Subject: Compact air slide for small assembly machines

Hello,

We sell handling components under our own label to builders of small assembly machines. They keep asking for a compact air slide table: a pneumatic unit that carries a gripper or pusher between two end positions. We would like you to design it and make 6,000 a year.

The stroke is 50 mm, +1/0. The payload is 2 kg, arriving at 200 mm/s. With 0.1 kg of tooling it should reach 500 mm/s. It must push outward with 80 N at 0.5 MPa, work from 0.15 to 0.7 MPa and hold 1.05 MPa in proof. Fully out, the front end takes 80 N downward and may sag 0.1 mm at most. Side-mounted tools twist it with up to 13 N m. Expect 30 cycles a minute over two shifts, indoors, in fine dust.

Retracted, it may be 125 mm long, 33 mm high and 52 mm wide, or 85 mm wide with air fittings. It may weigh 600 g.

These interfaces are fixed:
- Base: three M5 threads in line, 39 mm apart, also usable with M4 screws from above, and 4 mm dowels 39 mm apart.
- Top: six M4 threads, 20 mm across by 34 mm along, with 4 mm dowels.
- Front: M5 threads, one central at 23.5 mm above the base and two 29 mm apart at 16 mm.
- Our bolt-on stroke adjusters: M3 screws 8.5 mm apart on the fixed part and 8 mm apart on the moving part.
- Air through 4 mm tube and M5 ports, and end-position signals from 4 mm round switches at 24 V DC.

We aim to pay €90 each, ex works. Your trade is precision machining with some small moulding. We know that your form grinder finishes no groove smaller than a 3 mm round, and that assembly is by hand at one bench.

Kind regards,
Product management, handling components

**Design reasoning**

**What the gripper asks of the slide**

Besides the 13 N m of twist, three loads matter. The first is thrust: 80 N at 0.5 MPa, after friction. The second is the 80 N on the front end at full stroke, because the lever is longest there. The third is the stop. I expect the moving parts to weigh about 0.29 kg, so 2 kg at 200 mm/s brings ½ × 2.29 × 0.2² = 0.046 J, and 0.1 kg at 500 mm/s brings 0.049 J. I design each stop for 0.055 J.

**Two small bores under 33 mm of height**

One piston would need a 16 mm bore. With 2 mm of wall below it and 3 mm above, the body is 21 mm high. The guide and table add 13 mm, which makes 34 mm and breaks the limit.

Two 12 mm bores fit a 17 mm body. They give 226 mm² going out, or 113 N at 0.5 MPa. The 6 mm rods leave 170 mm² coming in, or 85 N. I estimate 17 N of drag from seals and scrapers, so about 96 N is left to push with. The bores stand 20 mm apart, and the web between them takes the mounting screws on the centreline.

**A guide that does not sag at full stroke**

The cheapest guide would be the rods themselves. At full stroke they stand about 59 mm out of their bearings. Under 80 N, two 6 mm rods bend 0.23 mm even if clamped. The 0.04 mm of running play over an 11 mm bearing adds about 0.2 mm.

A bought miniature rail of size 12 is 13 mm high. On the 17 mm body it leaves 3 mm for a load plate, which is less than one diameter of M4 thread.

So the table is its own rail. It is a steel channel, 104 mm long, 38 mm wide and 12.5 mm high, and it runs over a guide block of 38 × 24 × 7 mm fixed to the front half of the body. The balls run between the block's sides and the channel's walls, so guide and table together add only 13 mm to the body. At full stroke the table still covers the whole block.

The balls are 3 mm, the smallest that the grinder's limit allows. There are 29 in each of two loops, and about 12 in each row carry load. The raceways are gothic arches that touch each ball at four points, at 45°.

- **Front load:** 80 N × 86.5 mm = 6.9 N m. The end ball carries about 49 N, or 69 N along its contact.
- **Twist:** 13,000 / 24.5 / 12 / cos 45° = 63 N a contact.

I estimate that a contact dents at about 475 N.

**Table and block from hardened stainless**

Both are stainless steel 420, hardened and ground. An aluminium table with steel strips would save more than 100 g, but it adds ground pieces and joints, and the 600 g limit doesn't need the saving.

The price decides how the guide gets its fit. Grinding matched pairs would tie up the grinder. Instead the raceways are gauged, and balls are chosen from stock in steps of 0.001 mm to give a clearance of -0.005 to 0 mm.

Moulded acetal covers turn the balls at each end of the block. Beyond them, nitrile lips bonded to steel plates wipe the table's walls and raceways, against the dust.

**Rods that cannot fight the balls**

Rods fixed rigidly to the end plate would force any error of alignment into the guide. Each rod therefore ends in a spool-shaped bush that lies in a stepped slot, with 0.3 mm of play each way across and 0.2 mm along. The slots open downward, so the finished table group can be lowered over both rods by hand.

The 8 mm end plate is milled from aluminium 6061-T6. Its two M4 screws are loaded most in an inward stop. I estimate 410 N on the bumper, 10 mm above the base, which prises the plate about its top edge: 410 × 19.2 / 4.2 / 2 = about 940 N a screw. A class 8.8 M4 bears about 5,000 N once; its preload, and its fatigue from stop after stop, are still to be worked out.

**A body that starts from a die**

At 6,000 a year an extrusion die pays. The 6063-T6 profile brings cored bores and finished switch grooves. Machining then adds the reamed bores, seats and holes, and hard anodising gives the running surface.

The thinnest wall of the pressurised bores is 1 mm, between their 13 mm seats and the M5 mounting threads. At proof the hoop stress there is 1.05 × 6.5 / 1 = 6.8 MPa.

Each bore widens in steps toward its ends, so the seals go in without touching the circlip grooves or the front port. A 2.2 mm passage, drilled through each port and the near bore, feeds the far bore and needs no plug.

The covers, pistons, rods and bushes are turned. The rear caps are moulded, because they only hold air and an O-ring.

**Stopping without adjusters**

Going in, a TPU bumper on the end plate meets the body. Going out, a TPU ring on each rod meets the nose of its cover. I estimate a braking force of 442 N. Acting about 21 mm above the rods, and with the payload's weight ahead of the guide, it pitches the guide with 10.4 N m, or roughly 97 N on the hardest-pressed contact.

**Air, switches and leads**

Seals, O-rings, circlips, balls, screws, pins, magnet, switches and speed controllers are bought. The controllers screw into the M5 ports and throttle the outgoing air. A 1 mm brass orifice under each limits the speed should a needle be left open. The 4 mm tubes enter from above, and the fittings stay below the table top.

One piston carries a ring magnet, which works a switch at each end of the stroke. The switches sit in grooves in the body, so no lead or tube moves.

**One bench, one order**

1. Press the orifices and guide pins into the body.
2. Push in the pistons on their rods from the front, then fit covers, circlips and bushes. Close the rear and test for leaks.
3. Build the block, balls, covers and table in a fixture, and add the end plate.
4. With a plug through the front access holes to lock table and block, lower the group on to the pins and tighten two M3 screws from below.
5. Fit controllers and switches.

The customer's M4 mounting screws pass through 8 mm holes in the table, and the front one also through the block.

**Check against the brief**

- **Stroke:** not yet shown. It is 50.5 mm nominal between bumpers, or 50.3 mm after the rods' 0.2 mm of play. Part tolerances and the bumpers' squeeze must be summed against 50 to 51 mm.
- **Thrust:** to be tested, since the friction is an estimate. On paper about 96 N outward at 0.5 MPa.
- **Working pressure:** at 0.15 MPa the return pull is 25 N against about 17 N of drag. To be tested.
- **Proof pressure:** the wall stress is low. To be tested.
- **Payload and speed:** 2 kg at 200 mm/s and 0.1 kg at 500 mm/s lie within the 0.055 J design energy. Bumper behaviour and top speed are to be tested.
- **Front load and twist:** met for the balls' static strength. Together they press the hardest contact with about 132 N, against 475 N. The twist pulls each M3 screw of the block with 13,000 / 11.7 / 2 = about 560 N, and the front load adds 6,900 / 25.7 = about 270 N to the rear one. Class 8.8 has a proof load of about 2,900 N, but tightening and repeated load need their own sum before release.
- **Sag:** the table itself bends about 0.013 mm. Balls and joints add to that, so their give must be calculated and the 0.1 mm is to be tested.
- **Duty and dust:** to be tested. The lips do not reach into the 1.2 mm reliefs at the bottom of the table's raceways. They need tongues there to keep dust out. The raceways' rolling life must also be calculated for this duty.
- **Size:** met, 112 mm long (limit 125), 30 mm high (33) and 46.5 mm wide (52), or about 74 mm with a needle fully open (85).
- **Mass:** met, about 510 g of 600 g.
- **Interfaces:** met, including the adjuster seats: base M5 and dowels at 39 mm, top M4 at 20 × 34 mm, front M5 at 23.5 mm and, 29 mm apart, at 16 mm, adjuster M3 at 8.5 and 8 mm.
- **Volume:** the processes suit 6,000 a year, but whether the grinder and the one bench keep up depends on cycle times not yet estimated.
- **Price:** not costed. The extruded body, sorted balls and moulded covers and caps serve it.

I accept three weak spots. Speed and payload trade against each other: 2 kg at 500 mm/s would far exceed the stops. A payload centred 20 mm above the table raises the ball load in a stop by about three quarters. And nothing retains the balls once the guide comes off the body, so service needs the same locking plug, with the slide off its machine.

A fourth I can't accept: there is no brake, so an upright table falls when air is lost and can crush a hand. I therefore release the slide only for mounting with its stroke level. Its manual forbids any other position unless the machine has a lock of its own that grips the table by spring force as soon as air is lost. The lock must hold 2 × 2.29 × 9.81 = 45 N, twice the weight of the moving parts and payload.

design.py (build123d, millimetres) builds the pieces and their assembly, and ends with product, the parts list, where each made piece names the folder of its shop programs. Its other words: bodies: what moves as one, the first standing still; joins: how the copies of a body hold; joints: a tree, each at 0 in the pose drawn; flexible: thin and springy; stops: copies that meet at the end of a range; cables: drawn only; order: each copy with the way it comes from, and how far; show: about six seconds of the product at work; stands: false if it is held, hung or bolted down; mounted: what a wall, door or bench holds; in_place: wound, tied or threaded where it sits; carries: the load of its use; yearly: how many are made in a year; spec: the ratings, loads, sizes and flows of such a product; drives: what moves each axis; tools: tool points with their payload. Part 1 of 2:

FILE: design.py
"""Air slide table: twin 12 mm bores, 50 mm stroke, a hardened table on two loops of balls.

x runs along the stroke from the body's front face, y = 0 lies between the bores, z = 0 is the base.
"""
import math

from build123d import *


LENGTH, HEIGHT, STROKE = 112, 30, 50
TRAVEL = STROKE + 0.5  # from bumper to bumper: the middle of the stroke's tolerance, +1/0
LEAD_IN, BREAK = 0.3, 0.2  # chamfers at mouths and ends, the usual and the small one
ROOT_R = 0.4  # inside corners of mouldings
DRILL_POINT = 140
REAM_STOCK, REAM_RUN = 0.2, 0.7  # under a reamed hole, the drill is so much smaller and goes so much deeper
PITCH = {2: 0.4, 2.5: 0.45, 3: 0.5, 4: 0.7, 5: 0.8}  # ISO metric coarse threads

# Body
BODY_L, BODY_H = 102, 17
PORT_SIDE, SWITCH_SIDE = -24.5, 22
LEDGE_Y, LEDGE_STEP, LEDGE_BEVEL = -20.5, 0.8, 1.2
EAVE_W, EAVE_H = 3.5, 2.3  # bevel over the switch grooves
GROOVE_D, GROOVE_MOUTH, GROOVE_Y, GROOVE_Z = 4.2, 3, 19.9, (4.5, 11.5)  # for round 4 mm cylinder switches
FLUTE_Y, FLUTE_W, FLUTE_DEPTH = 5.5, 2, 0.6  # reliefs in the base
PROFILE_R = 0.4
BORE_D, BORE_Y, BORE_Z = 12, 10, 8
MOUTH_D, FRONT_MOUTH, REAR_MOUTH = 14, 5.2, 3.7  # wider than the O-rings, which pass the circlip grooves untouched
SEAT_D, FRONT_SEAT, REAR_SEAT = 13, 22, 9.3  # wider than the piston seals, which pass the front port untouched
RAMP_ANGLE = 20  # lead-ins for the seals, as in ISO 3601-2
CLIP_EDGE, CLIP_SLOT, CLIP_GROOVE = 1.3, 1.1, 14.6  # groove for a DIN 472 ring 14 x 1
CLIP_T, CLIP_LUG, CLIP_BAND, CLIP_HOLE, CLIP_GAP = 1, 3.7, 1.9, 1.7, 3.6  # DIN 472 14 x 1
CLIP_FLOOR, CLIP_FACE = CLIP_EDGE + CLIP_SLOT, CLIP_EDGE + CLIP_T
SEAT_PLAY = 0.3  # air holds covers and caps against their circlips, so far off their shoulders
MOUNT_PITCH = 39
MOUNT_X = [-16 - k * MOUNT_PITCH for k in range(3)]
MOUNT_THREAD, MOUNT_BORE_D, MOUNT_BORE = 8, 8, 4.2  # M5 from below, or M4 cap screws from above
DOWEL_D, DOWEL_SLOT, DOWEL_DEPTH = 4, 5, 4  # 4 H9 hole and slot for ISO 8734 pins
DOWEL_RUN = 0.5  # in the table, the flat drill goes so much deeper than the reamer
BASE_DOWEL_X = -25
BASE_SLOT_X = BASE_DOWEL_X - MOUNT_PITCH
PORT_X, PORT_Z = (-20, -90), 9.5
PORT_THREAD, PORT_DEPTH = 4.3, 5.6  # M5 x 0.8 air ports
PASSAGE_D, PASSAGE_END, ORIFICE_SEAT = 2.2, 4.6, 2.5  # cross passage and the y at which it ends
ADJUSTER_X, ADJUSTER_W, ADJUSTER_DEPTH, ADJUSTER_Z = -6.5, 9.6, 0.8, (4.5, 13)
ADJUSTER_THREAD = 4.5  # M3
REAR_ADJUSTER_Y = -20.5

# Table
TABLE_L, TABLE_W, TABLE_H, TABLE_BEVEL = 104, 38, 12.5, 1.4
TABLE_X, TABLE_Z = 2, HEIGHT - TABLE_H
LAND_Y, LAND_W, LAND_H = 10, 8, 0.3
DATUM_Z, DATUM_DEPTH = 3.5, 0.2  # a fine vee along the switch side marks the datum face
CHANNEL_W, CHANNEL_H, CHANNEL_R = 25, 7, 0.5
WORK_PITCH = 34
WORK_X = [-8 - k * WORK_PITCH for k in range(3)]  # M4 holes for the load, from the table's front end
ACCESS_D = 8
ACCESS_X = [x - TABLE_X for x in MOUNT_X]
DOG_X, DOG_W, DOG_DEPTH, DOG_PITCH, DOG_Z, DOG_THREAD = -77, 18, 0.5, 8, 8, 3.6  # seats for a stop dog, M3
DOG_RELIEF_W, DOG_RELIEF = 2, 0.3  # along the rear shoulder of each
TIE_Y, TIE_Z, TIE_THREAD = 15.25, 25, 9.2  # the screws that tie the end plate to the table
KEY_D, KEY_L, KEY_Y, KEY_Z, KEY_IN, KEY_GRIP, KEY_HOLE, KEY_DEPTH = 2.5, 8, 6, 27, 5, 0.02, 2.6, 3.5  # pins between them

# End plate
PLATE_W, PLATE_T, PLATE_LOW, PLATE_TOP, PLATE_BEVEL, PLATE_BLEND = 39, 8, 1, 29.5, 2, 1.5
TOOL_HOLES = [(-14.5, 16), (0, 23.5), (14.5, 16)]  # M5
TIE_BORE_D, TIE_BORE, TIE_CLEAR, TIE_MOUTH = 7.5, 4.2, 4.5, 0.15
FORK_W, FORK_DEPTH, NECK_W = 10.6, 3, 6.6
FORK_FLARE, NECK_FLARE = 0.5, 1  # lead the bushes into the forks
BUMPER_Z, BUMPER_BORE_D, BUMPER_HOLE, BUMPER_WEB = 10, 6, 4, 2.5

# Ball guide
BLOCK_L, BLOCK_W, BLOCK_H, BLOCK_X = 38, 24, 7, -26  # with covers and screws it lies behind the body's front face, clear of the end plate
BLOCK_ACCESS_D = 7.5
BLOCK_SCREW_X, BLOCK_SCREW_BORE_D, BLOCK_SCREW_BORE, BLOCK_SCREW_CLEAR = (-9.5, -33), 6, 3.5, 3.4
PIN_D, PIN_L, PIN_X, PIN_IN, PIN_PLAY, PIN_GRIP = 3, 8, (-24, -40.5), 4.5, 0.02, 0.03
BALL_D, BALLS, TRACK_D, TRACK_MOUTH, TURN_R = 3, 29, 3.2, 0.1, 2.5  # balls in each loop
BALL_Y, BALL_Z = (BLOCK_W + CHANNEL_W) / 4, BODY_H + BLOCK_H / 2
TURN_Y, RETURN_Y = BALL_Y - TURN_R, BALL_Y - 2 * TURN_R
ARCH_R, PRELOAD = 0.54 * BALL_D, 0.001  # gothic arches touch each ball at four points, at 45 degrees, and press it so far at each
ARCH_SHIFT = (ARCH_R - BALL_D / 2 + PRELOAD) / math.sqrt(2)  # from a ball's centre to that of a flank, across and up
RELIEF_W, BLOCK_RELIEF, TABLE_RELIEF = 1.2, 1.7, 2.2  # run-out for the wheel at each apex, and its reach from the balls' centres
RACE_MOUTH = BALL_D + 2 * LEAD_IN  # leads the balls into the raceways
COVER_H, COVER_T, COVER_DRAFT, COVER_SCREW_Y, COVER_HOLE, COVER_THREAD = 6.4, 4.9, 1, 3.3, 2.2, 4.6
COVER_SCREW_L, COVER_HEAD_D, COVER_HEAD = 10, 3, 0.6  # JCIS 10-70 type 1 pan head, M2
SPIGOT_D, SPIGOT_H, SPIGOT_SEAT_D, SPIGOT_SEAT = 3.5, 0.8, 3.6, 1
CORING_W, CORING_H, CORING_DEPTH = 2.4, 4, 3.2
SCOOP_R, SCOOP_FROM = 1.3, 2.2
TONGUE_W, TONGUE_REACH = RELIEF_W - 0.4, TABLE_RELIEF - 0.2  # it runs in the table's relief
SPOOL_R, SPOOL_H, SPOOL_PLAY, SPOOL_END_PLAY = 1.7, 4.4, 0.05, 0.1
STUB_ROOM_W, STUB_ROOM_L, STUB_ROOM_H = 1.6, 5.5, 1  # a relief across each return guide's seat takes the stub of its gate, either way round
SCRAPER_W, SCRAPER_H, SCRAPER_T, SCRAPER_R = 23, 6, 0.5, 1
PAD_T, PAD_BELOW, PAD_HOLE, PAD_SQUEEZE, ROOF_GAP = 0.8, 3.2, 4, 0.1, 0.2  # the rubber between plate and cover
PAD_H = PAD_BELOW + TABLE_Z + CHANNEL_H - ROOF_GAP - BALL_Z
LIP_T, LIP_TAPER, LIP_BITE = 0.25, 0.7, 0.05  # the flat at the lip's edge, the width over which it thins, and how far it is bent
BOSS_D, BOSS_H = 3.8, PAD_T - PAD_SQUEEZE  # the scraper plate seats on these, through its rubber

# Drive
ROD_D, ROD_PLAY, ROD_L, ROD_X, ROD_LEAD = 6, 0.04, 72, 0.5, 1
STUD_L, STUD_RELIEF_D, STUD_RELIEF, ROD_THREAD = 7, 3, 1.5, 6.8  # M4 stud behind, M3 hole in front
PISTON_D, PISTON_L, PISTON_THREAD = 11.85, 15, 8.1
PISTON_GROOVE_D, PISTON_GROOVE_W, PISTON_GROOVE_AT = 8, 2, 5
PISTON_SEAL_W, PISTON_SEAL_BITE = 1.5, 0.3
MAGNET_D, MAGNET_HOLE, MAGNET_T, POCKET_D, POCKET_DEPTH = 10, 4, 3, 10.2, 3.2
CUSHION_D, CUSHION_HOLE, CUSHION_T = 10, 5.7, 2
PISTON_X = ROD_X - ROD_L
SUPPORT_D, SUPPORT_T, SUPPORT_HOLE, SUPPORT_NOSE_D, SUPPORT_NOSE = 13.9, 1.5, 6.3, 8.9, 1
GLAND_X = -CLIP_FACE - SUPPORT_T
GLAND_D, GLAND_NOSE_D, GLAND_SEAT = 12.94, 10.5, 7.6
GLAND_RIM_D, GLAND_RIM = 13.9, 1.2  # its cone stops on the ramp in the mouth
GLAND_L = GLAND_X - (PISTON_X + CUSHION_T + TRAVEL)  # its nose ends the stroke
ROD_SEAL_D, ROD_SEAL_H, ROD_SEAL_ROOM, ROD_SEAL_BITE = 9, 2.5, 3.8, 0.12
RING_BORE, RING_CORD, RING_GROOVE_D, RING_GROOVE_W, RING_LAND = 10.5, 1.5, 10.6, 2, 1.4
RING_AT = RING_LAND + RING_GROOVE_W / 2  # from the inner end of a cover's or cap's seat
CAP_D, CAP_L, CAP_CORE_D, CAP_FLOOR, CAP_DRAFT = 12.85, REAR_SEAT - SEAT_PLAY - CLIP_FACE, 7.4, 1.8, 1
CAP_RIM_D, CAP_RIM = 13.85, 1  # bears on the circlip
BUSH_HEAD_D, BUSH_HEAD, BUSH_SOCKET, BUSH_SOCKET_DEPTH = 10, 2.3, 2.5, 2.5
BUSH_DISH_D, BUSH_DISH, BUSH_LEAD = 5.5, 0.2, 0.5  # a dish round the socket; chamfers that lead the fork between head and flange
BUSH_NECK_D, BUSH_NECK, BUSH_FLANGE_D, BUSH_FLANGE = 6, PLATE_T - FORK_DEPTH + 0.2, BUSH_HEAD_D, 1.3
BUSH_STUD, BUSH_RELIEF_D, BUSH_RELIEF, CHIP_ROOM = 6, 2.3, 1, 1
BUMPER_HEAD_D, BUMPER_BARB_D, BUMPER_BARB, BUMPER_TIP_D, BUMPER_CORE_D = 9, 4.7, 2, 3.6, 1.5
ORIFICE_D, ORIFICE_SHANK_D, ORIFICE_SHANK, ORIFICE_HEAD_D, ORIFICE_HEAD = 1, 2.55, 2, 3.8, 0.8

# Speed controllers, from the port face outward
VALVE_THREAD, GASKET_D, GASKET_T, COLLAR_D, COLLAR_TOP = 3, 7.6, 0.5, 8.6, 1.5
BARREL_D, BARREL_TOP, HEX_AF, HEX_TOP, NOSE_D, NOSE_TOP = 10, 11, 8, 15, 5, 16.3
GASKET_FREE = 0.6  # before it is squeezed
CORE_D, WAIST_D, WAIST_W, VALVE_SEAT_D, VALVE_SEAT, VALVE_WAY = 6.4, 5, 3, 1.6, 4, 2
NEEDLE_D, NEEDLE_OPEN, NEEDLE_TRAVEL = 3, (1, 2), 4
NUT_D, NUT_T, KNOB_D, KNOB_L, KNOB_SLOT, KNURLS = 7.2, 1.8, 5.8, 5.4, 0.9, 24
NUT_AT = NOSE_TOP + 0.1  # with the needle shut and the locknut run up to the knob
ELBOW_AT, ELBOW_LEAN, ELBOW_NECK_D, ELBOW_D, ELBOW_FROM, ELBOW_TO = 7, (8, -8), 7, 9, 5, 15.5
FERRULE_H, BUTTON_L, BUTTON_W, BUTTON_T, BUTTON_TOP, SLEEVE_D, TUBE_D = 1.2, 10.8, 8.8, 1.6, 19.4, 5.8, 4.1  # for 4 mm tube
FERRULE_SHANK_D, FERRULE_SHANK = 7.4, 3

# Switches and their leads
SWITCH_D, SWITCH_L, SWITCH_RIB, SWITCH_RIB_H, SWITCH_SCREW_AT, SENSE_AT = 4, 22, 2.8, 2, 2.5, 6
MAGNET_X = PISTON_X - PISTON_L + POCKET_DEPTH - MAGNET_T / 2
SWITCH_X = (MAGNET_X - SENSE_AT, MAGNET_X + STROKE + SENSE_AT)  # their tips; the leads point at each other
SWITCH_Y = GROOVE_Y + 0.13  # the set screw lifts it against the groove's lips
LEAD_D, CORE_WIRE_D, STRIPPED = 2.7, 1.1, 7
COIL_AT, COIL_R, COIL_TILT, COIL_TURN = (-46, 49, 11.5), 15.5, 30, 14
BUNDLE_D, STRAP_W, STRAP_T, STRAP_HEAD = 8.4, 2.5, 1, (5, 4.7, 3.6)

UP = (Align.CENTER, Align.CENTER, Align.MIN)
DOWN = (Align.CENTER, Align.CENTER, Align.MAX)
SIDES = (-1, 1)
ON_BASE, ON_FRONT, ON_REAR, ON_PORTS, ON_SWITCHES = (180, 0, 0), (0, 90, 0), (0, -90, 0), (90, 0, 0), (-90, 0, 0)


def tap_drill(size):
    return round(size - PITCH[size], 2)


def drill_depth(size, thread):
    """The tap drill goes 1.5 pitches deeper than the thread."""
    return math.ceil((thread + 1.5 * PITCH[size]) * 10 + 0.1) / 10


def point_length(d):
    return d / 2 / math.tan(math.radians(DRILL_POINT / 2))


def bored(d, depth, mouth=0):
    """A flat-bottomed or through hole with a chamfered mouth, down from each current location."""
    Cylinder(d / 2, depth, align=DOWN, mode=Mode.SUBTRACT)
    if mouth:
        Cone(d / 2, d / 2 + mouth, mouth, align=DOWN, mode=Mode.SUBTRACT)


def drilled(d, depth, mouth=0):
    """A blind hole that ends in the drill's point."""
    bored(d, depth, mouth)
    with Locations((0, 0, -depth)):
        Cone(0, d / 2, point_length(d), align=DOWN, mode=Mode.SUBTRACT)


def tapped(size, thread, mouth=BREAK):
    """A blind tapped hole."""
    drilled(tap_drill(size), drill_depth(size, thread))
    bored(size, thread, mouth)


def countersunk(d):
    """A 90 degree cone, down from each current location."""
    Cone(0, d / 2, d / 2, align=DOWN, mode=Mode.SUBTRACT)


def ramp_length(wide, narrow):
    return (wide - narrow) / 2 / math.tan(math.radians(RAMP_ANGLE))


def ramped(wide, depth, narrow, mouth=0):
    """A counterbore that runs into a narrower bore by a ramp, down from each current location."""
    bored(wide, depth, mouth)
    with Locations((0, 0, -depth)):
        Cone(narrow / 2, wide / 2, ramp_length(wide, narrow), align=DOWN, mode=Mode.SUBTRACT)


def half_section(points):
    """The (radius, z) outline of a round piece."""
    with BuildSketch(Plane.XZ, mode=Mode.PRIVATE) as outline:
        with BuildLine():
            Polyline(*points, close=True)
        make_face()
    return outline.sketch


def raceways(relief):
    """The room of the two loaded rows of balls: a gothic arch toward the table and one toward the block, each with its relief."""
    with BuildSketch(mode=Mode.PRIVATE) as arches:
        Rectangle(2 * ARCH_R, 2 * ARCH_R)
        for centre in GridLocations(2 * ARCH_SHIFT, 2 * ARCH_SHIFT, 2, 2).local_locations:
            with Locations(centre):
                Circle(ARCH_R, mode=Mode.INTERSECT)
        Rectangle(2 * relief, RELIEF_W)
    with BuildSketch(mode=Mode.PRIVATE) as rows:
        with Locations(*[(side * BALL_Y, 0) for side in SIDES]):
            add(arches.sketch)
    return rows.sketch


def body_section():
    """The extruded outline in (y, z), without the bores."""
    ledge = BODY_H - LEDGE_STEP
    with BuildSketch(mode=Mode.PRIVATE) as section:
        with BuildLine():
            Polyline((PORT_SIDE, 0), (SWITCH_SIDE, 0), (SWITCH_SIDE, BODY_H - EAVE_H), (SWITCH_SIDE - EAVE_W, BODY_H), (LEDGE_Y, BODY_H),
                     (LEDGE_Y - LEDGE_STEP, ledge), (PORT_SIDE + LEDGE_BEVEL, ledge), (PORT_SIDE, ledge - LEDGE_BEVEL), close=True)
        make_face()
        with Locations(*[(GROOVE_Y, z) for z in GROOVE_Z]):
            Circle(GROOVE_D / 2, mode=Mode.SUBTRACT)
            Rectangle(GROOVE_D, GROOVE_MOUTH, align=(Align.MIN, Align.CENTER), mode=Mode.SUBTRACT)
        fillet([v for v in section.vertices() if v.Y < 0.01 or (v.X > SWITCH_SIDE - 0.01 and v.Y < BODY_H - EAVE_H - 0.01)], PROFILE_R)
        with Locations(*[(side * FLUTE_Y, 0) for side in SIDES]):
            Trapezoid(FLUTE_W, FLUTE_DEPTH, 60, align=(Align.CENTER, Align.MIN), mode=Mode.SUBTRACT)
    return section.sketch


def make_body():
    with BuildPart() as body:
        extrude(Plane.YZ * body_section(), amount=BODY_L, dir=(-1, 0, 0))
        # bores, with a seat, a mouth and a circlip groove at each end; the pistons go in from the front
        with Locations(*[Location((0, side * BORE_Y, BORE_Z), ON_FRONT) for side in SIDES]):
            bored(BORE_D, BODY_L)
            ramped(SEAT_D, FRONT_SEAT, BORE_D)
        with Locations(*[Location((-BODY_L, side * BORE_Y, BORE_Z), ON_REAR) for side in SIDES]):
            bored(SEAT_D, REAR_SEAT)
            with Locations((0, 0, -REAR_SEAT)):
                bored(BORE_D, BREAK, BREAK)
        for x, way, mouth in ((0, ON_FRONT, FRONT_MOUTH), (-BODY_L, ON_REAR, REAR_MOUTH)):
            with Locations(*[Location((x, side * BORE_Y, BORE_Z), way) for side in SIDES]):
                ramped(MOUTH_D, mouth, SEAT_D, LEAD_IN)
                with Locations((0, 0, -CLIP_EDGE)):
                    bored(CLIP_GROOVE, CLIP_SLOT)
        # mounting holes, dowel hole and slot
        with Locations(*[(x, 0, BODY_H) for x in MOUNT_X]):
            bored(tap_drill(5), BODY_H)
            bored(MOUNT_BORE_D, MOUNT_BORE, LEAD_IN)
        with Locations(*[Location((x, 0, 0), ON_BASE) for x in MOUNT_X]):
            bored(5, MOUNT_THREAD, LEAD_IN)
        with Locations(Location((BASE_DOWEL_X, 0, 0), ON_BASE)):
            bored(DOWEL_D, DOWEL_DEPTH, LEAD_IN)
            drilled(DOWEL_D - REAM_STOCK, DOWEL_DEPTH + REAM_RUN)
        with BuildSketch():
            with Locations((BASE_SLOT_X, 0)):
                SlotOverall(DOWEL_SLOT, DOWEL_D)
        extrude(amount=DOWEL_DEPTH, mode=Mode.SUBTRACT)
        # screws and pins of the guide block
        with Locations(*[Location((x, 0, 0), ON_BASE) for x in BLOCK_SCREW_X]):
            bored(BLOCK_SCREW_CLEAR, BODY_H)
            bored(BLOCK_SCREW_BORE_D, BLOCK_SCREW_BORE, LEAD_IN)
        with Locations(*[(x, 0, BODY_H) for x in PIN_X]):
            bored(PIN_D - PIN_GRIP, PIN_IN, LEAD_IN)
            drilled(PIN_D - REAM_STOCK, PIN_IN + REAM_RUN)
        # ports, each with the seat of an orifice and a passage across to the far bore
        with Locations(*[Location((x, PORT_SIDE, PORT_Z), ON_PORTS) for x in PORT_X]):
            bored(5, PORT_THREAD, BREAK)
            bored(tap_drill(5), PORT_DEPTH)
            bored(ORIFICE_SEAT, -PORT_SIDE - BORE_Y)
            drilled(PASSAGE_D, PASSAGE_END - PORT_SIDE)
        # seat and holes for the optional stroke adjusters
        with Locations(Location((ADJUSTER_X, PORT_SIDE, BODY_H / 2), ON_PORTS)):
            Box(ADJUSTER_W, BODY_H, ADJUSTER_DEPTH, align=DOWN, mode=Mode.SUBTRACT)
        with Locations(*[Location((ADJUSTER_X, PORT_SIDE + ADJUSTER_DEPTH, z), ON_PORTS) for z in ADJUSTER_Z],
                       *[Location((-BODY_L, REAR_ADJUSTER_Y, z), ON_REAR) for z in ADJUSTER_Z]):
            tapped(3, ADJUSTER_THREAD, LEAD_IN)
    return body.part


def make_table():
    """Origin: the middle of the lower edge of its front end."""
    top = TABLE_H - LAND_H
    with BuildPart() as table:
        with BuildSketch(Plane.YZ) as section:
            Rectangle(TABLE_W, top, align=(Align.CENTER, Align.MIN))
            chamfer(section.vertices().group_by(Axis.Y)[-1], TABLE_BEVEL)
            chamfer(section.vertices().group_by(Axis.Y)[0], LEAD_IN)
        extrude(amount=-TABLE_L)
        chamfer(table.edges().filter_by(Axis.X, reverse=True), BREAK)
        # lands with sloping flanks
        with BuildSketch(Plane.XY.offset(top)):
            with Locations(*[(-TABLE_L / 2, side * LAND_Y) for side in SIDES]):
                Rectangle(TABLE_L - 2 * BREAK, LAND_W + 2 * LAND_H)
        extrude(amount=LAND_H, taper=45)
        # channel, raceways and datum line
        with BuildSketch(Plane.YZ):
            RectangleRounded(CHANNEL_W, 2 * CHANNEL_H, CHANNEL_R)
            Trapezoid(CHANNEL_W + 2 * LEAD_IN, LEAD_IN, 45, align=(Align.CENTER, Align.MIN))
            add(Pos(0, BALL_Z - TABLE_Z) * raceways(TABLE_RELIEF))
            with Locations((TABLE_W / 2, DATUM_Z)):
                RegularPolygon(DATUM_DEPTH, 4)
        extrude(amount=-TABLE_L, mode=Mode.SUBTRACT)
        with BuildSketch(Plane.YZ):  # leads the guide's scrapers in
            RectangleRounded(CHANNEL_W + 2 * LEAD_IN, 2 * (CHANNEL_H + LEAD_IN), CHANNEL_R + LEAD_IN)
        extrude(amount=LEAD_IN, dir=(-1, 0, 0), taper=45, mode=Mode.SUBTRACT)
        with Locations(*[(x, side * LAND_Y, TABLE_H) for x in WORK_X for side in SIDES]):
            bored(4, TABLE_H - CHANNEL_H, LEAD_IN)
        with Locations(*[(x, 0, top) for x in ACCESS_X]):
            bored(ACCESS_D, top, BREAK)
        with Locations((WORK_X[0], 0, top)):  # blind, so that a dowel cannot reach the guide
            bored(DOWEL_D, DOWEL_DEPTH, BREAK)
            bored(DOWEL_D - REAM_STOCK, DOWEL_DEPTH + DOWEL_RUN)
        with BuildSketch(Plane.XY.offset(top)):
            with Locations((WORK_X[1], 0)):
                SlotOverall(DOWEL_SLOT, DOWEL_D)
        extrude(amount=-DOWEL_DEPTH, mode=Mode.SUBTRACT)
        for side, way in zip(SIDES, (ON_PORTS, ON_SWITCHES)):
            with Locations(Location((DOG_X, side * TABLE_W / 2, DOG_Z), way)):
                Box(DOG_W, 2 * TABLE_H, DOG_DEPTH, align=DOWN, mode=Mode.SUBTRACT)
                with Locations(((DOG_RELIEF_W - DOG_W) / 2, 0)):
                    Box(DOG_RELIEF_W, 2 * TABLE_H, DOG_DEPTH + DOG_RELIEF, align=DOWN, mode=Mode.SUBTRACT)
                with Locations(*[(k * DOG_PITCH / 2, 0, -DOG_DEPTH) for k in SIDES]):
                    tapped(3, DOG_THREAD, LEAD_IN)
        with Locations(*[Location((0, side * TIE_Y, TIE_Z - TABLE_Z), ON_FRONT) for side in SIDES]):
            tapped(4, TIE_THREAD)
        with Locations(*[Location((0, side * KEY_Y, KEY_Z - TABLE_Z), ON_FRONT) for side in SIDES]):
            drilled(KEY_HOLE, KEY_DEPTH, LEAD_IN)
        with Locations(*[Location((0, side * BALL_Y, BALL_Z - TABLE_Z), ON_FRONT) for side in SIDES]):
            countersunk(RACE_MOUTH)
    return table.part


def make_end_plate():
    """Origin: on its rear face, level with the base."""
    with BuildPart() as plate:
        with BuildSketch(Plane.YZ) as outline:
            with Locations((0, PLATE_LOW)):
                Rectangle(PLATE_W, PLATE_TOP - PLATE_LOW, align=(Align.CENTER, Align.MIN))
            chamfer(outline.vertices().group_by(Axis.Y)[-1], PLATE_BEVEL)
            fillet(outline.vertices().group_by(Axis.Y)[-1], PLATE_BLEND)
        extrude(amount=PLATE_T)
        # stepped forks, flared and open downward, for the floating bushes
        for width, flare, depth in ((FORK_W, FORK_FLARE, FORK_DEPTH), (NECK_W, NECK_FLARE, PLATE_T)):
            with BuildSketch(Plane.YZ.offset(PLATE_T)):
                with Locations(*[(side * BORE_Y, 0) for side in SIDES]):
                    SlotCenterToCenter(2 * BORE_Z, width, rotation=90)
                    with Locations((0, PLATE_LOW)):
                        Trapezoid(width + 2 * flare, flare, 45, align=(Align.CENTER, Align.MIN))
            extrude(amount=-depth, mode=Mode.SUBTRACT)
        rear, floors, front = plate.faces().filter_by(Axis.X).group_by(Axis.X)
        necks = [edge for edge in floors.edges() if abs(abs(edge.center().Y) - BORE_Y) < NECK_W / 2 + NECK_FLARE and edge.center().Z < BORE_Z + NECK_W / 2 + LEAD_IN]
        chamfer([*rear.edges(), *necks, *front.edges()], LEAD_IN)
        with Locations(*[Location((PLATE_T, y, z), ON_FRONT) for y, z in TOOL_HOLES]):
            bored(5, PLATE_T, LEAD_IN)
        with Locations(*[Location((PLATE_T, side * TIE_Y, TIE_Z), ON_FRONT) for side in SIDES]):
            bored(TIE_CLEAR, PLATE_T)
            bored(TIE_BORE_D, TIE_BORE, TIE_MOUTH)
        with Locations(Location((PLATE_T, 0, BUMPER_Z), ON_FRONT)):
            bored(BUMPER_HOLE, PLATE_T)
            bored(BUMPER_BORE_D, PLATE_T - BUMPER_WEB, BREAK)
        with Locations(Location((0, 0, BUMPER_Z), ON_REAR)):
            bored(BUMPER_HOLE, LEAD_IN, LEAD_IN)
        with Locations(*[Location((0, side * KEY_Y, KEY_Z), ON_REAR) for side in SIDES]):
            bored(KEY_D - KEY_GRIP, KEY_IN, BREAK)
            drilled(KEY_D - REAM_STOCK, KEY_IN + REAM_RUN)
    return plate.part


def make_guide_block():
    """Origin: its middle, level with the balls."""
    with BuildPart() as block:
        with BuildSketch(Plane.YZ) as section:
            Rectangle(BLOCK_W, BLOCK_H)
            chamfer(section.vertices(), LEAD_IN)
            add(raceways(BLOCK_RELIEF), mode=Mode.SUBTRACT)
        extrude(amount=BLOCK_L / 2, both=True)
        with Locations((MOUNT_X[0] - BLOCK_X, 0, BLOCK_H / 2)):
            bored(BLOCK_ACCESS_D, BLOCK_H, LEAD_IN)
        with Locations(*[Location((x - BLOCK_X, 0, -BLOCK_H / 2), ON_BASE) for x in BLOCK_SCREW_X]):
            bored(3, BLOCK_H, BREAK)
        with Locations(*[Location((x - BLOCK_X, 0, -BLOCK_H / 2), ON_BASE) for x in PIN_X]):
            bored(PIN_D + PIN_PLAY, BLOCK_H, LEAD_IN)
        for end, way in zip(SIDES, (ON_REAR, ON_FRONT)):
            with Locations(*[Location((end * BLOCK_L / 2, side * RETURN_Y, 0), way) for side in SIDES]):
                bored(TRACK_D, BLOCK_L, TRACK_MOUTH)
            with Locations(*[Location((end * BLOCK_L / 2, side * BALL_Y, 0), way) for side in SIDES]):
                countersunk(RACE_MOUTH)
            with Locations(*[Location((end * BLOCK_L / 2, side * COVER_SCREW_Y, 0), way) for side in SIDES]):
                tapped(2, COVER_THREAD, 0)
                bored(SPIGOT_SEAT_D, SPIGOT_SEAT)
    return block.part


def ball_turn():
    """The room that a ball sweeps as it turns about y, with the seat of the return guide and the relief for its gate."""
    with BuildPart(mode=Mode.PRIVATE) as room:
        with BuildSketch():
            SlotCenterToCenter(2 * TURN_R, TRACK_D)
            Rectangle(2 * (SPOOL_R + SPOOL_PLAY), SPOOL_H + 2 * SPOOL_END_PLAY)
            split(bisect_by=Plane.YZ)
        revolve(axis=Axis.Y)
        Box(STUB_ROOM_W, STUB_ROOM_L, 2 * STUB_ROOM_H)
    return room.part


def make_ball_cover():
    """Origin: the middle of the face that lies on the block; x runs across the guide."""
    with BuildPart() as cover:
        with BuildSketch():
            Rectangle(BLOCK_W, COVER_H)
        extrude(amount=COVER_T, taper=COVER_DRAFT)
        # a tongue on each scoop begins outside the balls' path and lifts them out of the table's raceway on a tangent
        with Locations(*[(side * BALL_Y, 0) for side in SIDES]):
            Box(2 * TONGUE_REACH, TONGUE_W, COVER_T, align=UP)
            with Locations((0, 0, SCOOP_FROM)):
                Cylinder(SCOOP_R, COVER_T - SCOOP_FROM, align=UP)
        with Locations(*[(side * TURN_Y, 0) for side in SIDES]):
            add(ball_turn(), mode=Mode.SUBTRACT)
        with Locations(*[(side * COVER_SCREW_Y, 0) for side in SIDES]):
            Cylinder(SPIGOT_D / 2, SPIGOT_H, align=DOWN)
            chamfer(cover.edges().group_by(Axis.Z)[0], BREAK)
            with Locations((0, 0, COVER_T)):
                Cylinder(BOSS_D / 2, BOSS_H, align=UP)
            Hole(COVER_HOLE / 2)
        with BuildSketch(Plane.XY.offset(COVER_T)):
            RectangleRounded(CORING_W, CORING_H, 2 * ROOT_R)
        extrude(amount=-CORING_DEPTH, taper=COVER_DRAFT, mode=Mode.SUBTRACT)
        fillet(cover.edges().filter_by_position(Axis.Z, COVER_T - CORING_DEPTH - 0.01, COVER_T - CORING_DEPTH + 0.01).filter_by_position(Axis.X, -CORING_W, CORING_W), ROOT_R)
    return cover.part


def make_return_guide():
    """Half a spool about y, its flat on z = 0."""
    with BuildPart() as guide:
        with BuildSketch():
            Rectangle(SPOOL_R, SPOOL_H, align=(Align.MAX, Align.CENTER))
            with Locations((-TURN_R, 0)):
                Circle(TRACK_D / 2, mode=Mode.SUBTRACT)
        revolve(axis=Axis.Y, revolution_arc=180)
    return guide.part


def make_scraper_plate():
    with BuildPart() as plate:
        with BuildSketch():
            RectangleRounded(SCRAPER_W, SCRAPER_H, SCRAPER_R)
            with Locations(*[(side * COVER_SCREW_Y, 0) for side in SIDES]):
                Circle(COVER_HOLE / 2, mode=Mode.SUBTRACT)
        extrude(amount=SCRAPER_T)
    return plate.part


def make_scraper_lip():
    """It thins to an edge that wipes the walls and raceways of the table, and clears the roof with its holes."""
    wide, r, slope = CHANNEL_W + 2 * LIP_BITE, BALL_D / 2 + LIP_BITE, PAD_T - LIP_T
    with BuildPart() as lip:
        with BuildSketch(Plane.XZ.offset(PAD_BELOW)):
            Rectangle(wide, PAD_T, align=(Align.CENTER, Align.MIN))
            with Locations(*[(side * wide / 2, 0) for side in SIDES]):
                Polygon((-LIP_TAPER, 0), (LIP_TAPER, 0), (0, slope), align=None, mode=Mode.SUBTRACT)
        extrude(amount=-PAD_H)
        with BuildSketch():
            with Locations((0, -PAD_BELOW)):
                RectangleRounded(wide, PAD_H, CHANNEL_R, align=(Align.CENTER, Align.MIN))
        extrude(amount=PAD_T, mode=Mode.INTERSECT)
        with Locations(*[(side * BALL_Y, 0) for side in SIDES]):
            Cone(r - LIP_TAPER, r, slope, align=UP)
            with Locations((0, 0, slope)):
                Cylinder(r, LIP_T, align=UP)
        with Locations(*[(side * COVER_SCREW_Y, 0) for side in SIDES]):
            Hole(PAD_HOLE / 2)
    return lip.part


def make_rod():
    """Origin: the shoulder that the piston seats on."""
    r, c = (ROD_D - ROD_PLAY) / 2, LEAD_IN
    with BuildPart() as rod:
        revolve(half_section([(0, -STUD_L), (1.5, -STUD_L), (2, 0.5 - STUD_L), (2, -STUD_RELIEF), (STUD_RELIEF_D / 2, -STUD_RELIEF), (STUD_RELIEF_D / 2, 0),
                              (r - c, 0), (r, c), (r, ROD_L - ROD_LEAD), (r - c, ROD_L), (0, ROD_L)]), axis=Axis.Z)
        with Locations((0, 0, ROD_L)):
            tapped(3, ROD_THREAD)
    return rod.part


def make_piston():
    """Origin: its front face."""
    r, c, near, far = PISTON_D / 2, LEAD_IN, -PISTON_GROOVE_AT + PISTON_GROOVE_W / 2, -PISTON_GROOVE_AT - PISTON_GROOVE_W / 2
    with BuildPart() as piston:
        revolve(half_section([(0, 0), (r - c, 0), (r, -c), (r, near), (PISTON_GROOVE_D / 2, near), (PISTON_GROOVE_D / 2, far), (r, far),
                              (r, c - PISTON_L), (r - c, -PISTON_L), (0, -PISTON_L)]), axis=Axis.Z)
        tapped(4, PISTON_THREAD)
        with Locations(Location((0, 0, -PISTON_L), ON_BASE)):
            bored(POCKET_D, POCKET_DEPTH)
    return piston.part


def ring_groove(r, end):
    """The corners of an O-ring groove that lies one land above z = end."""
    return [(r, end + RING_LAND + RING_GROOVE_W), (RING_GROOVE_D / 2, end + RING_LAND + RING_GROOVE_W), (RING_GROOVE_D / 2, end + RING_LAND), (r, end + RING_LAND)]


def make_rod_cover():
    """Origin: its outer face."""
    rim, r, nose, c = GLAND_RIM_D / 2, GLAND_D / 2, GLAND_NOSE_D / 2, LEAD_IN
    with BuildPart() as gland:
        revolve(half_section([(0, 0), (rim - c, 0), (rim, -c), (rim, -GLAND_RIM), (r, -GLAND_RIM - ramp_length(GLAND_RIM_D, GLAND_D)), *ring_groove(r, -GLAND_SEAT),
                              (r, c - GLAND_SEAT), (r - c, -GLAND_SEAT), (nose, -GLAND_SEAT), (nose, c - GLAND_L), (nose - c, -GLAND_L), (0, -GLAND_L)]), axis=Axis.Z)
        bored(ROD_D, GLAND_L)
        bored(ROD_SEAL_D, ROD_SEAL_ROOM, LEAD_IN)
        with Locations(Location((0, 0, -GLAND_L), ON_BASE)):
            bored(ROD_D, LEAD_IN, LEAD_IN)
    return gland.part


def make_seal_support():
    """Origin: the face that lies on the rod cover."""
    r, nose, hole, c = SUPPORT_D / 2, SUPPORT_NOSE_D / 2, SUPPORT_HOLE / 2, LEAD_IN
    with BuildPart() as support:
        revolve(half_section([(hole, -SUPPORT_NOSE), (nose - c, -SUPPORT_NOSE), (nose, c - SUPPORT_NOSE), (nose, 0), (r - c, 0), (r, c),
                              (r, SUPPORT_T), (hole, SUPPORT_T)]), axis=Axis.Z)
    return support.part


def make_head_cap():
    """Origin: its outer face, which is cored out."""
    rim, r, core, depth = CAP_RIM_D / 2, CAP_D / 2, CAP_CORE_D / 2, CAP_L - CAP_FLOOR
    with BuildPart() as cap:
        revolve(half_section([(0, -depth), (core - depth * math.tan(math.radians(CAP_DRAFT)), -depth), (core, 0), (rim, 0), (rim, -CAP_RIM), (r, -CAP_RIM),
                              *ring_groove(r, -CAP_L), (r, 0.1 - CAP_L), (r - 0.1, -CAP_L), (0, -CAP_L)]), axis=Axis.Z)
        fillet([edge for edge in cap.edges().filter_by(GeomType.CIRCLE) if edge.radius < r - LEAD_IN and edge.arc_center.Z < -CAP_FLOOR], ROOT_R)
    return cap.part


def make_floating_bush():
    """Origin: the face that seats on the rod."""
    flange, neck, head, c = BUSH_FLANGE_D / 2, BUSH_NECK_D / 2, BUSH_HEAD_D / 2, LEAD_IN
    under = BUSH_FLANGE + BUSH_NECK
    top = under + BUSH_HEAD
    with BuildPart() as bush:
        revolve(half_section([(0, -BUSH_STUD), (1.1, -BUSH_STUD), (1.5, 0.4 - BUSH_STUD), (1.5, -BUSH_RELIEF), (BUSH_RELIEF_D / 2, -BUSH_RELIEF), (BUSH_RELIEF_D / 2, 0),
                              (flange - c, 0), (flange, c), (flange, BUSH_FLANGE - BUSH_LEAD), (flange - BUSH_LEAD, BUSH_FLANGE), (neck, BUSH_FLANGE),
                              (neck, under), (head - BUSH_LEAD, under), (head, under + BUSH_LEAD), (head, top - c), (head - c, top), (0, top)]), axis=Axis.Z)
        with BuildSketch(Plane.XY.offset(top)):
            RegularPolygon(BUSH_SOCKET / 2, 6, major_radius=False)
        extrude(amount=-BUSH_SOCKET_DEPTH, mode=Mode.SUBTRACT)
        with Locations((0, 0, top)):
            drilled(BUSH_SOCKET, BUSH_SOCKET_DEPTH + CHIP_ROOM)
            bored(BUSH_DISH_D, BUSH_DISH)
    return bush.part


def make_rod_bumper():
    with BuildPart() as bumper:
        Cylinder(CUSHION_D / 2, CUSHION_T, align=UP)
        Hole(CUSHION_HOLE / 2)
        fillet(bumper.edges().group_by(Axis.Z)[-1], 0.5)
    return bumper.part


def make_end_bumper():
    """Origin: the shoulder that lies on the end plate."""
    head, stem, barb, core = BUMPER_HEAD_D / 2, BUMPER_HOLE / 2, BUMPER_BARB_D / 2, BUMPER_CORE_D / 2
    with BuildPart() as bumper:
        revolve(half_section([(core, -TABLE_X), (head - 0.5, -TABLE_X), (head, 0.5 - TABLE_X), (head, 0), (stem, 0), (stem, BUMPER_WEB), (barb, BUMPER_WEB),
                              (BUMPER_TIP_D / 2, BUMPER_WEB + BUMPER_BARB), (0, BUMPER_WEB + BUMPER_BARB), (0, BUMPER_WEB), (core - 0.1, BUMPER_WEB)]), axis=Axis.Z)
    return bumper.part


def make_orifice():
    """Origin: under its head."""
    hole, shank, head = ORIFICE_D / 2, ORIFICE_SHANK_D / 2, ORIFICE_HEAD_D / 2
    with BuildPart() as orifice:
        revolve(half_section([(hole, -ORIFICE_SHANK), (shank - 0.15, -ORIFICE_SHANK), (shank, LEAD_IN - ORIFICE_SHANK), (shank, 0), (head, 0),
                              (head, ORIFICE_HEAD), (hole, ORIFICE_HEAD)]), axis=Axis.Z)
    return orifice.part


# Bought parts

def cap_screw(size, length, head_d, key):
    """ISO 4762."""
    tip, edge = 0.12 * size, 0.1 * size
    with BuildPart() as screw:
        revolve(half_section([(0, -length), (size / 2 - tip, -length), (size / 2, tip - length), (size / 2, 0), (head_d / 2, 0),
                              (head_d / 2, size - edge), (head_d / 2 - edge, size), (0, size)]), axis=Axis.Z)
        with BuildSketch(Plane.XY.offset(size)):
            RegularPolygon(key / 2, 6, major_radius=False)
        extrude(amount=-0.55 * size, mode=Mode.SUBTRACT)
    return screw.part


def make_plate_screw():
    return cap_screw(4, 12, 7, 3)


def make_block_screw():
    return cap_screw(3, 20, 5.5, 2.5)


def make_cover_screw():
    """Its low head stays behind the body's front face."""
    with BuildPart() as screw:
        Cylinder(COVER_HEAD_D / 2, COVER_HEAD, align=UP)
        fillet(screw.edges().sort_by(Axis.Z)[-1], COVER_HEAD / 2)
        Cylinder(1, COVER_SCREW_L, align=DOWN)
        chamfer(screw.edges().sort_by(Axis.Z)[0], 0.24)
        with BuildSketch(Plane.XY.offset(COVER_HEAD)):
            Rectangle(1.6, 0.4)
            Rectangle(0.4, 1.6)
        extrude(amount=-0.9, mode=Mode.SUBTRACT)
    return screw.part


def make_switch_screw():
    """ISO 4026 M2.5 x 4."""
    with BuildPart() as screw:
        Cylinder(1.25, 4, align=DOWN)
        chamfer(screw.edges().sort_by(Axis.Z)[0], 0.3)
        with BuildSketch():
            RegularPolygon(0.65, 6, major_radius=False)
        extrude(amount=-1.5, mode=Mode.SUBTRACT)
    return screw.part


def dowel(d, length):
    """ISO 8734."""
    with BuildPart() as pin:
        revolve(half_section([(0, 0), (d / 2 - 0.12, 0), (d / 2, 0.45), (d / 2, length - 0.3), (d / 2 - 0.15, length), (0, length)]), axis=Axis.Z)
    return pin.part


def make_block_pin():
    return dowel(PIN_D, PIN_L)


def make_plate_pin():
    return dowel(KEY_D, KEY_L)


def make_ball():
    with BuildPart() as ball:
        Sphere(BALL_D / 2)
    return ball.part


def make_o_ring():
    with BuildPart() as ring:
        Torus((RING_BORE + RING_CORD) / 2, RING_CORD / 2)
    return ring.part


def make_piston_seal():
    height = (BORE_D - PISTON_GROOVE_D) / 2 + PISTON_SEAL_BITE
    with BuildPart() as seal:
        with BuildSketch(Plane.XZ):
            with Locations(((BORE_D + PISTON_GROOVE_D) / 4, 0)):
                SlotOverall(height, PISTON_SEAL_W)
        revolve(axis=Axis.Z)
    return seal.part


def make_rod_seal():
    """A U-cup, heel on z = 0, lips toward -z and the pressure."""
    inner, outer, h, bite = ROD_D / 2, ROD_SEAL_D / 2, ROD_SEAL_H, ROD_SEAL_BITE
    with BuildPart() as seal:
        revolve(half_section([(inner + 0.05, 0), (outer - 0.05, 0), (outer - 0.05, -0.4 * h), (outer + bite, -0.85 * h), (outer - 0.1, -h), (outer - 0.4, -h),
                              ((inner + outer) / 2, -h / 2), (inner + 0.4, -h), (inner + 0.1, -h), (inner - bite, -0.85 * h), (inner + 0.05, -0.4 * h)]), axis=Axis.Z)
    return seal.part


def make_magnet():
    with BuildPart() as magnet:
        Cylinder(MAGNET_D / 2, MAGNET_T, align=UP)
        Hole(MAGNET_HOLE / 2)
        fillet(magnet.edges().filter_by(GeomType.CIRCLE), 0.2)
    return magnet.part


def make_circlip():
    outer = CLIP_GROOVE / 2
    reach, across = outer - CLIP_LUG + CLIP_HOLE, CLIP_GAP / 2 + CLIP_HOLE
    turn = math.asin(across / reach)
    with BuildPart() as ring:
        with BuildSketch() as flat:
            Circle(outer + CLIP_BAND)
            with Locations((0, -0.2 * CLIP_BAND)):
                Circle(outer - 0.8 * CLIP_BAND, mode=Mode.SUBTRACT)
            with Locations(Location((0, 0, 0), (0, 0, math.degrees(turn)))):
                with Locations((-CLIP_GAP / 4, -outer)):
                    Rectangle(2 * CLIP_HOLE + CLIP_GAP / 2, 2 * CLIP_LUG)
            mirror(about=Plane.YZ)
            Circle(outer, mode=Mode.INTERSECT)
            Rectangle(CLIP_GAP, 2 * outer, align=(Align.CENTER, Align.MAX), mode=Mode.SUBTRACT)
            fillet(flat.vertices(), 0.2 * CLIP_BAND)
            with Locations(*[(side * across, -reach * math.cos(turn)) for side in SIDES]):
                Circle(CLIP_HOLE / 2, mode=Mode.SUBTRACT)
        extrude(amount=CLIP_T)
    return ring.part


def make_port_gasket():
    with BuildPart() as gasket:
        with Locations((0, 0, GASKET_T / 2)):
            Cylinder(GASKET_D / 2, GASKET_FREE)
        Hole(2.5)
    return gasket.part


def make_controller_stem():
    """Origin: on the port face; z points outward."""
    core, waist = CORE_D / 2, WAIST_D / 2
    with BuildPart() as stem:
        with BuildSketch(Plane.XY.offset(BARREL_TOP)):
            RegularPolygon(HEX_AF / 2, 6, major_radius=False)
        extrude(amount=HEX_TOP - BARREL_TOP)
        revolve(half_section([(0, BARREL_TOP), (HEX_AF, BARREL_TOP), (HEX_AF / 2, HEX_TOP), (0, HEX_TOP)]), axis=Axis.Z, mode=Mode.INTERSECT)
        revolve(half_section([(0, -VALVE_THREAD), (2.1, -VALVE_THREAD), (2.5, 0.4 - VALVE_THREAD), (2.5, GASKET_T), (COLLAR_D / 2, GASKET_T), (COLLAR_D / 2, COLLAR_TOP),
                              (core, COLLAR_TOP), (core, ELBOW_AT - WAIST_W / 2), (waist, ELBOW_AT - WAIST_W / 2), (waist, ELBOW_AT + WAIST_W / 2), (core, ELBOW_AT + WAIST_W / 2),
                              (core, HEX_TOP), (HEX_AF / 2 - 0.2, HEX_TOP), (HEX_AF / 2 - 0.4, HEX_TOP + 0.6), (NOSE_D / 2, NOSE_TOP), (0, NOSE_TOP)]), axis=Axis.Z)
        with Locations((0, 0, NOSE_TOP)):
            bored(VALVE_SEAT_D, NOSE_TOP + VALVE_THREAD)
            bored(NEEDLE_D, NOSE_TOP - VALVE_SEAT)
        with Locations(Location((0, 0, ELBOW_AT), ON_SWITCHES)):
            Cylinder(VALVE_WAY / 2, CORE_D, mode=Mode.SUBTRACT)
    return stem.part


def knurls(d):
    """The grooves of a straight knurl."""
    with BuildSketch(mode=Mode.PRIVATE) as grooves:
        with PolarLocations(d / 2, KNURLS):
            Rectangle(d / 18, d / 18, rotation=45)
    return grooves.sketch


def make_controller_needle():
    """Drawn shut, its cone on the stem's seat."""
    knob, seat = NUT_AT + NUT_T, VALVE_SEAT_D / 2
    with BuildPart() as needle:
        with Locations((0, 0, knob)):
            Cylinder(KNOB_D / 2, KNOB_L, align=UP)
        chamfer(needle.edges().sort_by(Axis.Z)[-1], 0.4)
        extrude(Plane.XY.offset(knob) * knurls(KNOB_D), amount=KNOB_L, mode=Mode.SUBTRACT)
        revolve(half_section([(0, VALVE_SEAT - 0.8), (seat - 0.4, VALVE_SEAT - 0.8), (seat + 0.1, VALVE_SEAT + 0.2), (seat + 0.1, ELBOW_AT + WAIST_W / 2),
                              (NEEDLE_D / 2, ELBOW_AT + WAIST_W / 2), (NEEDLE_D / 2, knob), (0, knob)]), axis=Axis.Z)
        with Locations((0, 0, knob + KNOB_L)):
            Box(KNOB_D, KNOB_SLOT, 1.2, align=DOWN, mode=Mode.SUBTRACT)
    return needle.part


def make_controller_locknut():
    with BuildPart() as nut:
        Cylinder(NUT_D / 2, NUT_T, align=UP)
        chamfer(nut.edges().filter_by(GeomType.CIRCLE), 0.35)
        extrude(knurls(NUT_D), amount=NUT_T, mode=Mode.SUBTRACT)
        Hole(NEEDLE_D / 2)
    return nut.part


TUBE_AXIS = Location((0, 0, ELBOW_AT), ON_SWITCHES)  # in a controller, the tube comes in from +y


def make_controller_elbow():
    with BuildPart() as elbow:
        with Locations((0, 0, COLLAR_TOP)):
            Cylinder(BARREL_D / 2, BARREL_TOP - COLLAR_TOP, align=UP)
        fillet(elbow.edges().filter_by(GeomType.CIRCLE), 0.5)
        with Locations(TUBE_AXIS):
            Cylinder(ELBOW_NECK_D / 2, ELBOW_FROM + 1, align=UP)
            with Locations((0, 0, ELBOW_FROM + 0.2)):
                Cone(ELBOW_NECK_D / 2 + 0.4, ELBOW_D / 2, 0.8, align=UP)
            with Locations((0, 0, ELBOW_FROM + 1)):
                Cylinder(ELBOW_D / 2, ELBOW_TO - ELBOW_FROM - 1, align=UP)
            with Locations((0, 0, ELBOW_TO)):
                bored(VALVE_WAY, ELBOW_TO)
                bored(TUBE_D, ELBOW_TO - ELBOW_FROM)
                bored(FERRULE_SHANK_D, FERRULE_SHANK + 1.5)
        Cylinder(CORE_D / 2, BARREL_TOP, align=UP, mode=Mode.SUBTRACT)
    return elbow.part


def make_controller_ferrule():
    with BuildPart() as ferrule:
        Cylinder(ELBOW_D / 2, FERRULE_H, align=UP)
        fillet(ferrule.edges().sort_by(Axis.Z)[-1], 0.5)
        Cylinder(FERRULE_SHANK_D / 2, FERRULE_SHANK, align=DOWN)
        Hole(SLEEVE_D / 2)
    return ferrule.part


def make_controller_release_ring():
    """Origin: the middle of its top."""
    with BuildPart() as ring:
        with BuildSketch():
            Ellipse(BUTTON_L / 2, BUTTON_W / 2, rotation=90)
        extrude(amount=-BUTTON_T)
        fillet(ring.edges().filter_by(GeomType.ELLIPSE), 0.4)
        Cylinder(SLEEVE_D / 2, BUTTON_TOP - ELBOW_TO + FERRULE_SHANK, align=DOWN)
        with Locations((0, 0, ELBOW_TO - FERRULE_SHANK - BUTTON_TOP)):
            Cone(SLEEVE_D / 2 - 0.3, SLEEVE_D / 2 + 0.4, 0.8, align=DOWN)  # its barb catches under the ferrule
        bored(TUBE_D, BUTTON_TOP, 0.2)
    return ring.part


def make_switch():
    """Origin: its tip, on the axis; the lead leaves at +x, the rib faces +y."""
    with BuildPart() as switch:
        with BuildSketch(Plane.YZ):
            Circle(SWITCH_D / 2)
            Rectangle(SWITCH_RIB_H, SWITCH_RIB, align=(Align.MIN, Align.CENTER))
        extrude(amount=SWITCH_L)
        with Locations(Location((SWITCH_SCREW_AT, SWITCH_RIB_H, 0), ON_SWITCHES)):
            bored(2.5, 2 * SWITCH_D)
        with Locations(Location((SWITCH_L - 7, SWITCH_RIB_H, 0), ON_SWITCHES)):
            Box(3, 1.6, 0.2, align=DOWN, mode=Mode.SUBTRACT)  # window of the lamp
    return switch.part

def make_cable_tie():
    """The bundle runs along y through the origin."""
    r = BUNDLE_D / 2
    with BuildPart() as tie:
        with Locations((-r - STRAP_T / 2, 0, -r - STRAP_HEAD[2] / 2)):
            Box(*STRAP_HEAD)
        fillet(tie.edges().filter_by(Axis.Z), STRAP_T)
        with BuildSketch(Plane.XZ):
            Circle(r + STRAP_T)
            Rectangle(r + STRAP_T, r + STRAP_T, align=Align.MAX)
            Circle(r, mode=Mode.SUBTRACT)
            Rectangle(r, r, align=Align.MAX, mode=Mode.SUBTRACT)
        extrude(amount=STRAP_W / 2, both=True)
    return tie.part


# Places

def ball_place(side, k):
    """Ball k of a loop: back along the raceway, round the rear turn, forward through the block, round the front turn."""
    per_radian = BALL_D / (2 * math.asin(BALL_D / 2 / TURN_R))  # in a turn, balls touch along chords
    half = BLOCK_L + math.pi * per_radian
    back, run = divmod((k + 0.5) * 2 * half / BALLS, half)
    angle, way = max(run - BLOCK_L, 0) / per_radian, 1 - 2 * back
    x = BLOCK_L / 2 - min(run, BLOCK_L) - TURN_R * math.sin(angle)
    return Pos(BLOCK_X + way * x, side * (TURN_Y + way * TURN_R * math.cos(angle)), BALL_Z)


def balls_where(test):
    return [f"Ball-{n + 1}" for n, place in enumerate(BALL_PLACES) if test(place.position.X - BLOCK_X, abs(place.position.Y), place.position.Y)]


def ball_x(name):
    """How far a ball lies ahead of the block's middle."""
    return BALL_PLACES[int(name.split("-")[1]) - 1].position.X - BLOCK_X


def on_bores(x, way=ON_FRONT):
    return [Location((x, side * BORE_Y, BORE_Z), way) for side in SIDES]


BALL_PLACES = [ball_place(side, k) for side in SIDES for k in range(BALLS)]
BLOCK_ENDS = [Plane((BLOCK_X + end * BLOCK_L / 2, 0, BALL_Z), (0, end, 0), (end, 0, 0)).location for end in SIDES]
PORTS = [Location((x, PORT_SIDE, PORT_Z), ON_PORTS) for x in PORT_X]
ELBOWS = [port * Rot(0, 0, -lean) for port, lean in zip(PORTS, ELBOW_LEAN)]
NEEDLES = [port * Pos(0, 0, lift) * Rot(0, 0, 30) for port, lift in zip(PORTS, NEEDLE_OPEN)]
SWITCHES = [Location((x, SWITCH_Y, z), (0, turn, 0)) for x, z, turn in zip(SWITCH_X, GROOVE_Z, (0, 180))]
COIL = Pos(*COIL_AT) * Rot(0, 0, COIL_TURN) * Rot(-COIL_TILT, 0, 0)  # the tie sits on its +x side

# Where each strand passes the tie and the far side of the coil: (outward, upward) from the coil's middle line.
AT_TIE = [(-1.4, -2.4), (-2.8, 0), (0, 0), (1.4, -2.4), (2.8, 0), (-1.4, 2.4), (1.4, 2.4)]
ACROSS = {1: (-2, -2.8), 2: (-1.5, 0.2), 3: (0.7, -2.4), 5: (2.5, 4), 6: (1.5, 7)}


def in_coil(angle, offset):
    turn = math.radians(angle)
    spot = COIL * Pos((COIL_R + offset[0]) * math.cos(turn), (COIL_R + offset[0]) * math.sin(turn), offset[1])
    way = (COIL * Pos(-math.sin(turn), math.cos(turn), 0)).position - COIL.position
    return ["body", [round(v, 2) for v in spot.position], [round(v, 3) for v in way]]


def coiled(first, last):
    """A lead from its first pass through the tie to its last."""
    points = [in_coil(0, AT_TIE[first])]
    for k in range(first + 1, last + 1):
        for angle in range(60, 361, 60):
            tie, share = AT_TIE[k - (angle < 180)], math.sin(math.radians(angle / 2)) ** 2
            points.append(in_coil(angle, [a + (b - a) * share for a, b in zip(tie, ACROSS[k])]))
    return points


def fixed(at, way):
    return ["body", list(at), list(way)]


def stripped(end):
    """The blue and the brown core at a lead's end."""
    at, way = Vector(*end[1]), Vector(*end[2]).normalized()
    return [{"d": CORE_WIRE_D, "finish": colour, "through": [fixed(at + (0, 0, lift), way), fixed(at + way * STRIPPED + (0, 0, 1.5 * lift), way)]}
            for colour, lift in (("blue plastic", 0.6), ("brown plastic", -0.6))]


LEAD_ENDS = [fixed((-55, 79.5, 9), (-1, 0.2, -0.05)), fixed((-55, 81, 4), (-1, 0.35, 0))]
LEADS = [[fixed((SWITCH_X[0] + SWITCH_L, SWITCH_Y, GROOVE_Z[0]), (1, 0, 0)), fixed((-52, 26, 5), (1, 0.35, 0.1)), fixed((-32, 29.5, 8.5), (1, 0.35, 0.3)),
          fixed((-24.5, 40, 13), (0.1, 1, 0.2)), *coiled(4, 6), fixed((-41.5, 69.5, 9.5), (-0.7, 0.75, 0)), LEAD_ENDS[0]],
         [fixed((SWITCH_X[1] - SWITCH_L, SWITCH_Y, GROOVE_Z[1]), (-1, 0, 0)), fixed((-57.5, 22.8, 11.5), (-1, 1, 0)), fixed((-60.3, 29.3, 12), (0, 1, 0.1)),
          fixed((-57.5, 35.5, 12.5), (1, 1, 0.1)), fixed((-51, 38.3, 13), (1, 0, 0)), fixed((-42, 38.5, 13.5), (1, 0.1, 0)), fixed((-34, 42.5, 12.5), (0.8, 1, -0.3)),
          *coiled(0, 3), fixed((-40.5, 72, 5), (-0.65, 0.75, -0.05)), LEAD_ENDS[1]]]

if __name__ == "__main__":
    ball, circlip, o_ring = make_ball(), make_circlip(), make_o_ring()
    return_guide, cover_screw = make_return_guide(), make_cover_screw()
    assembly = Compound(children=[
        Location() * make_body(),  # Body-1
        Pos(TABLE_X, 0, TABLE_Z) * make_table(),  # Table-1
        Pos(TABLE_X, 0, 0) * make_end_plate(),  # End plate-1
        *[Location((TABLE_X + PLATE_T - TIE_BORE, side * TIE_Y, TIE_Z), ON_FRONT) * make_plate_screw() for side in SIDES],  # Plate screw
        *[Location((TABLE_X + KEY_IN, side * KEY_Y, KEY_Z), ON_REAR) * make_plate_pin() for side in SIDES],  # Plate pin
        Location((TABLE_X, 0, BUMPER_Z), ON_FRONT) * make_end_bumper(),  # End bumper-1
        Pos(BLOCK_X, 0, BALL_Z) * make_guide_block(),  # Guide block-1
        *[Location((x, 0, BLOCK_SCREW_BORE), ON_BASE) * make_block_screw() for x in BLOCK_SCREW_X],  # Block screw
        *[Pos(x, 0, BODY_H - PIN_IN) * make_block_pin() for x in PIN_X],  # Block pin
        *[place * ball for place in BALL_PLACES],  # Ball
        *[end * make_ball_cover() for end in BLOCK_ENDS],  # Ball cover
        *[end * Pos(side * TURN_Y, 0, 0) * return_guide for end in BLOCK_ENDS for side in SIDES],  # Return guide
        *[end * Pos(0, 0, COVER_T - PAD_SQUEEZE) * make_scraper_lip() for end in BLOCK_ENDS],  # Scraper lip
        *[end * Pos(0, 0, COVER_T + BOSS_H) * make_scraper_plate() for end in BLOCK_ENDS],  # Scraper plate
        *[end * Pos(side * COVER_SCREW_Y, 0, COVER_T + BOSS_H + SCRAPER_T) * cover_screw for end in BLOCK_ENDS for side in SIDES],  # Cover screw
        *[place * make_rod() for place in on_bores(PISTON_X)],  # Rod
        *[place * make_piston() for place in on_bores(PISTON_X)],  # Piston
        *[place * make_piston_seal() for place in on_bores(PISTON_X - PISTON_GROOVE_AT)],  # Piston seal
        on_bores(MAGNET_X - MAGNET_T / 2)[1] * make_magnet(),  # Magnet-1
        *[place * make_rod_bumper() for place in on_bores(PISTON_X)],  # Rod bumper
        *[place * make_floating_bush() for place in on_bores(ROD_X)],  # Floating bush
        *[place * make_rod_cover() for place in on_bores(GLAND_X)],  # Rod cover
        *[place * make_rod_seal() for place in on_bores(GLAND_X - SUPPORT_NOSE)],  # Rod seal
        *[place * make_seal_support() for place in on_bores(GLAND_X)],  # Seal support
        *[place * make_head_cap() for place in on_bores(CLIP_FACE - BODY_L, ON_REAR)],  # Head cap
        *[place * o_ring for x in (GLAND_X - GLAND_SEAT + RING_AT, CLIP_FACE + CAP_L - BODY_L - RING_AT) for place in on_bores(x)],  # O-ring
        *[place * Rot(0, 0, -90) * circlip for x in (-CLIP_FACE, CLIP_EDGE - BODY_L) for place in on_bores(x)],  # Circlip
        *[port * Pos(0, 0, -PORT_DEPTH) * make_orifice() for port in PORTS],  # Orifice
        *[port * make_port_gasket() for port in PORTS],  # Port gasket
        *[elbow * make_controller_stem() for elbow in ELBOWS],  # Controller stem
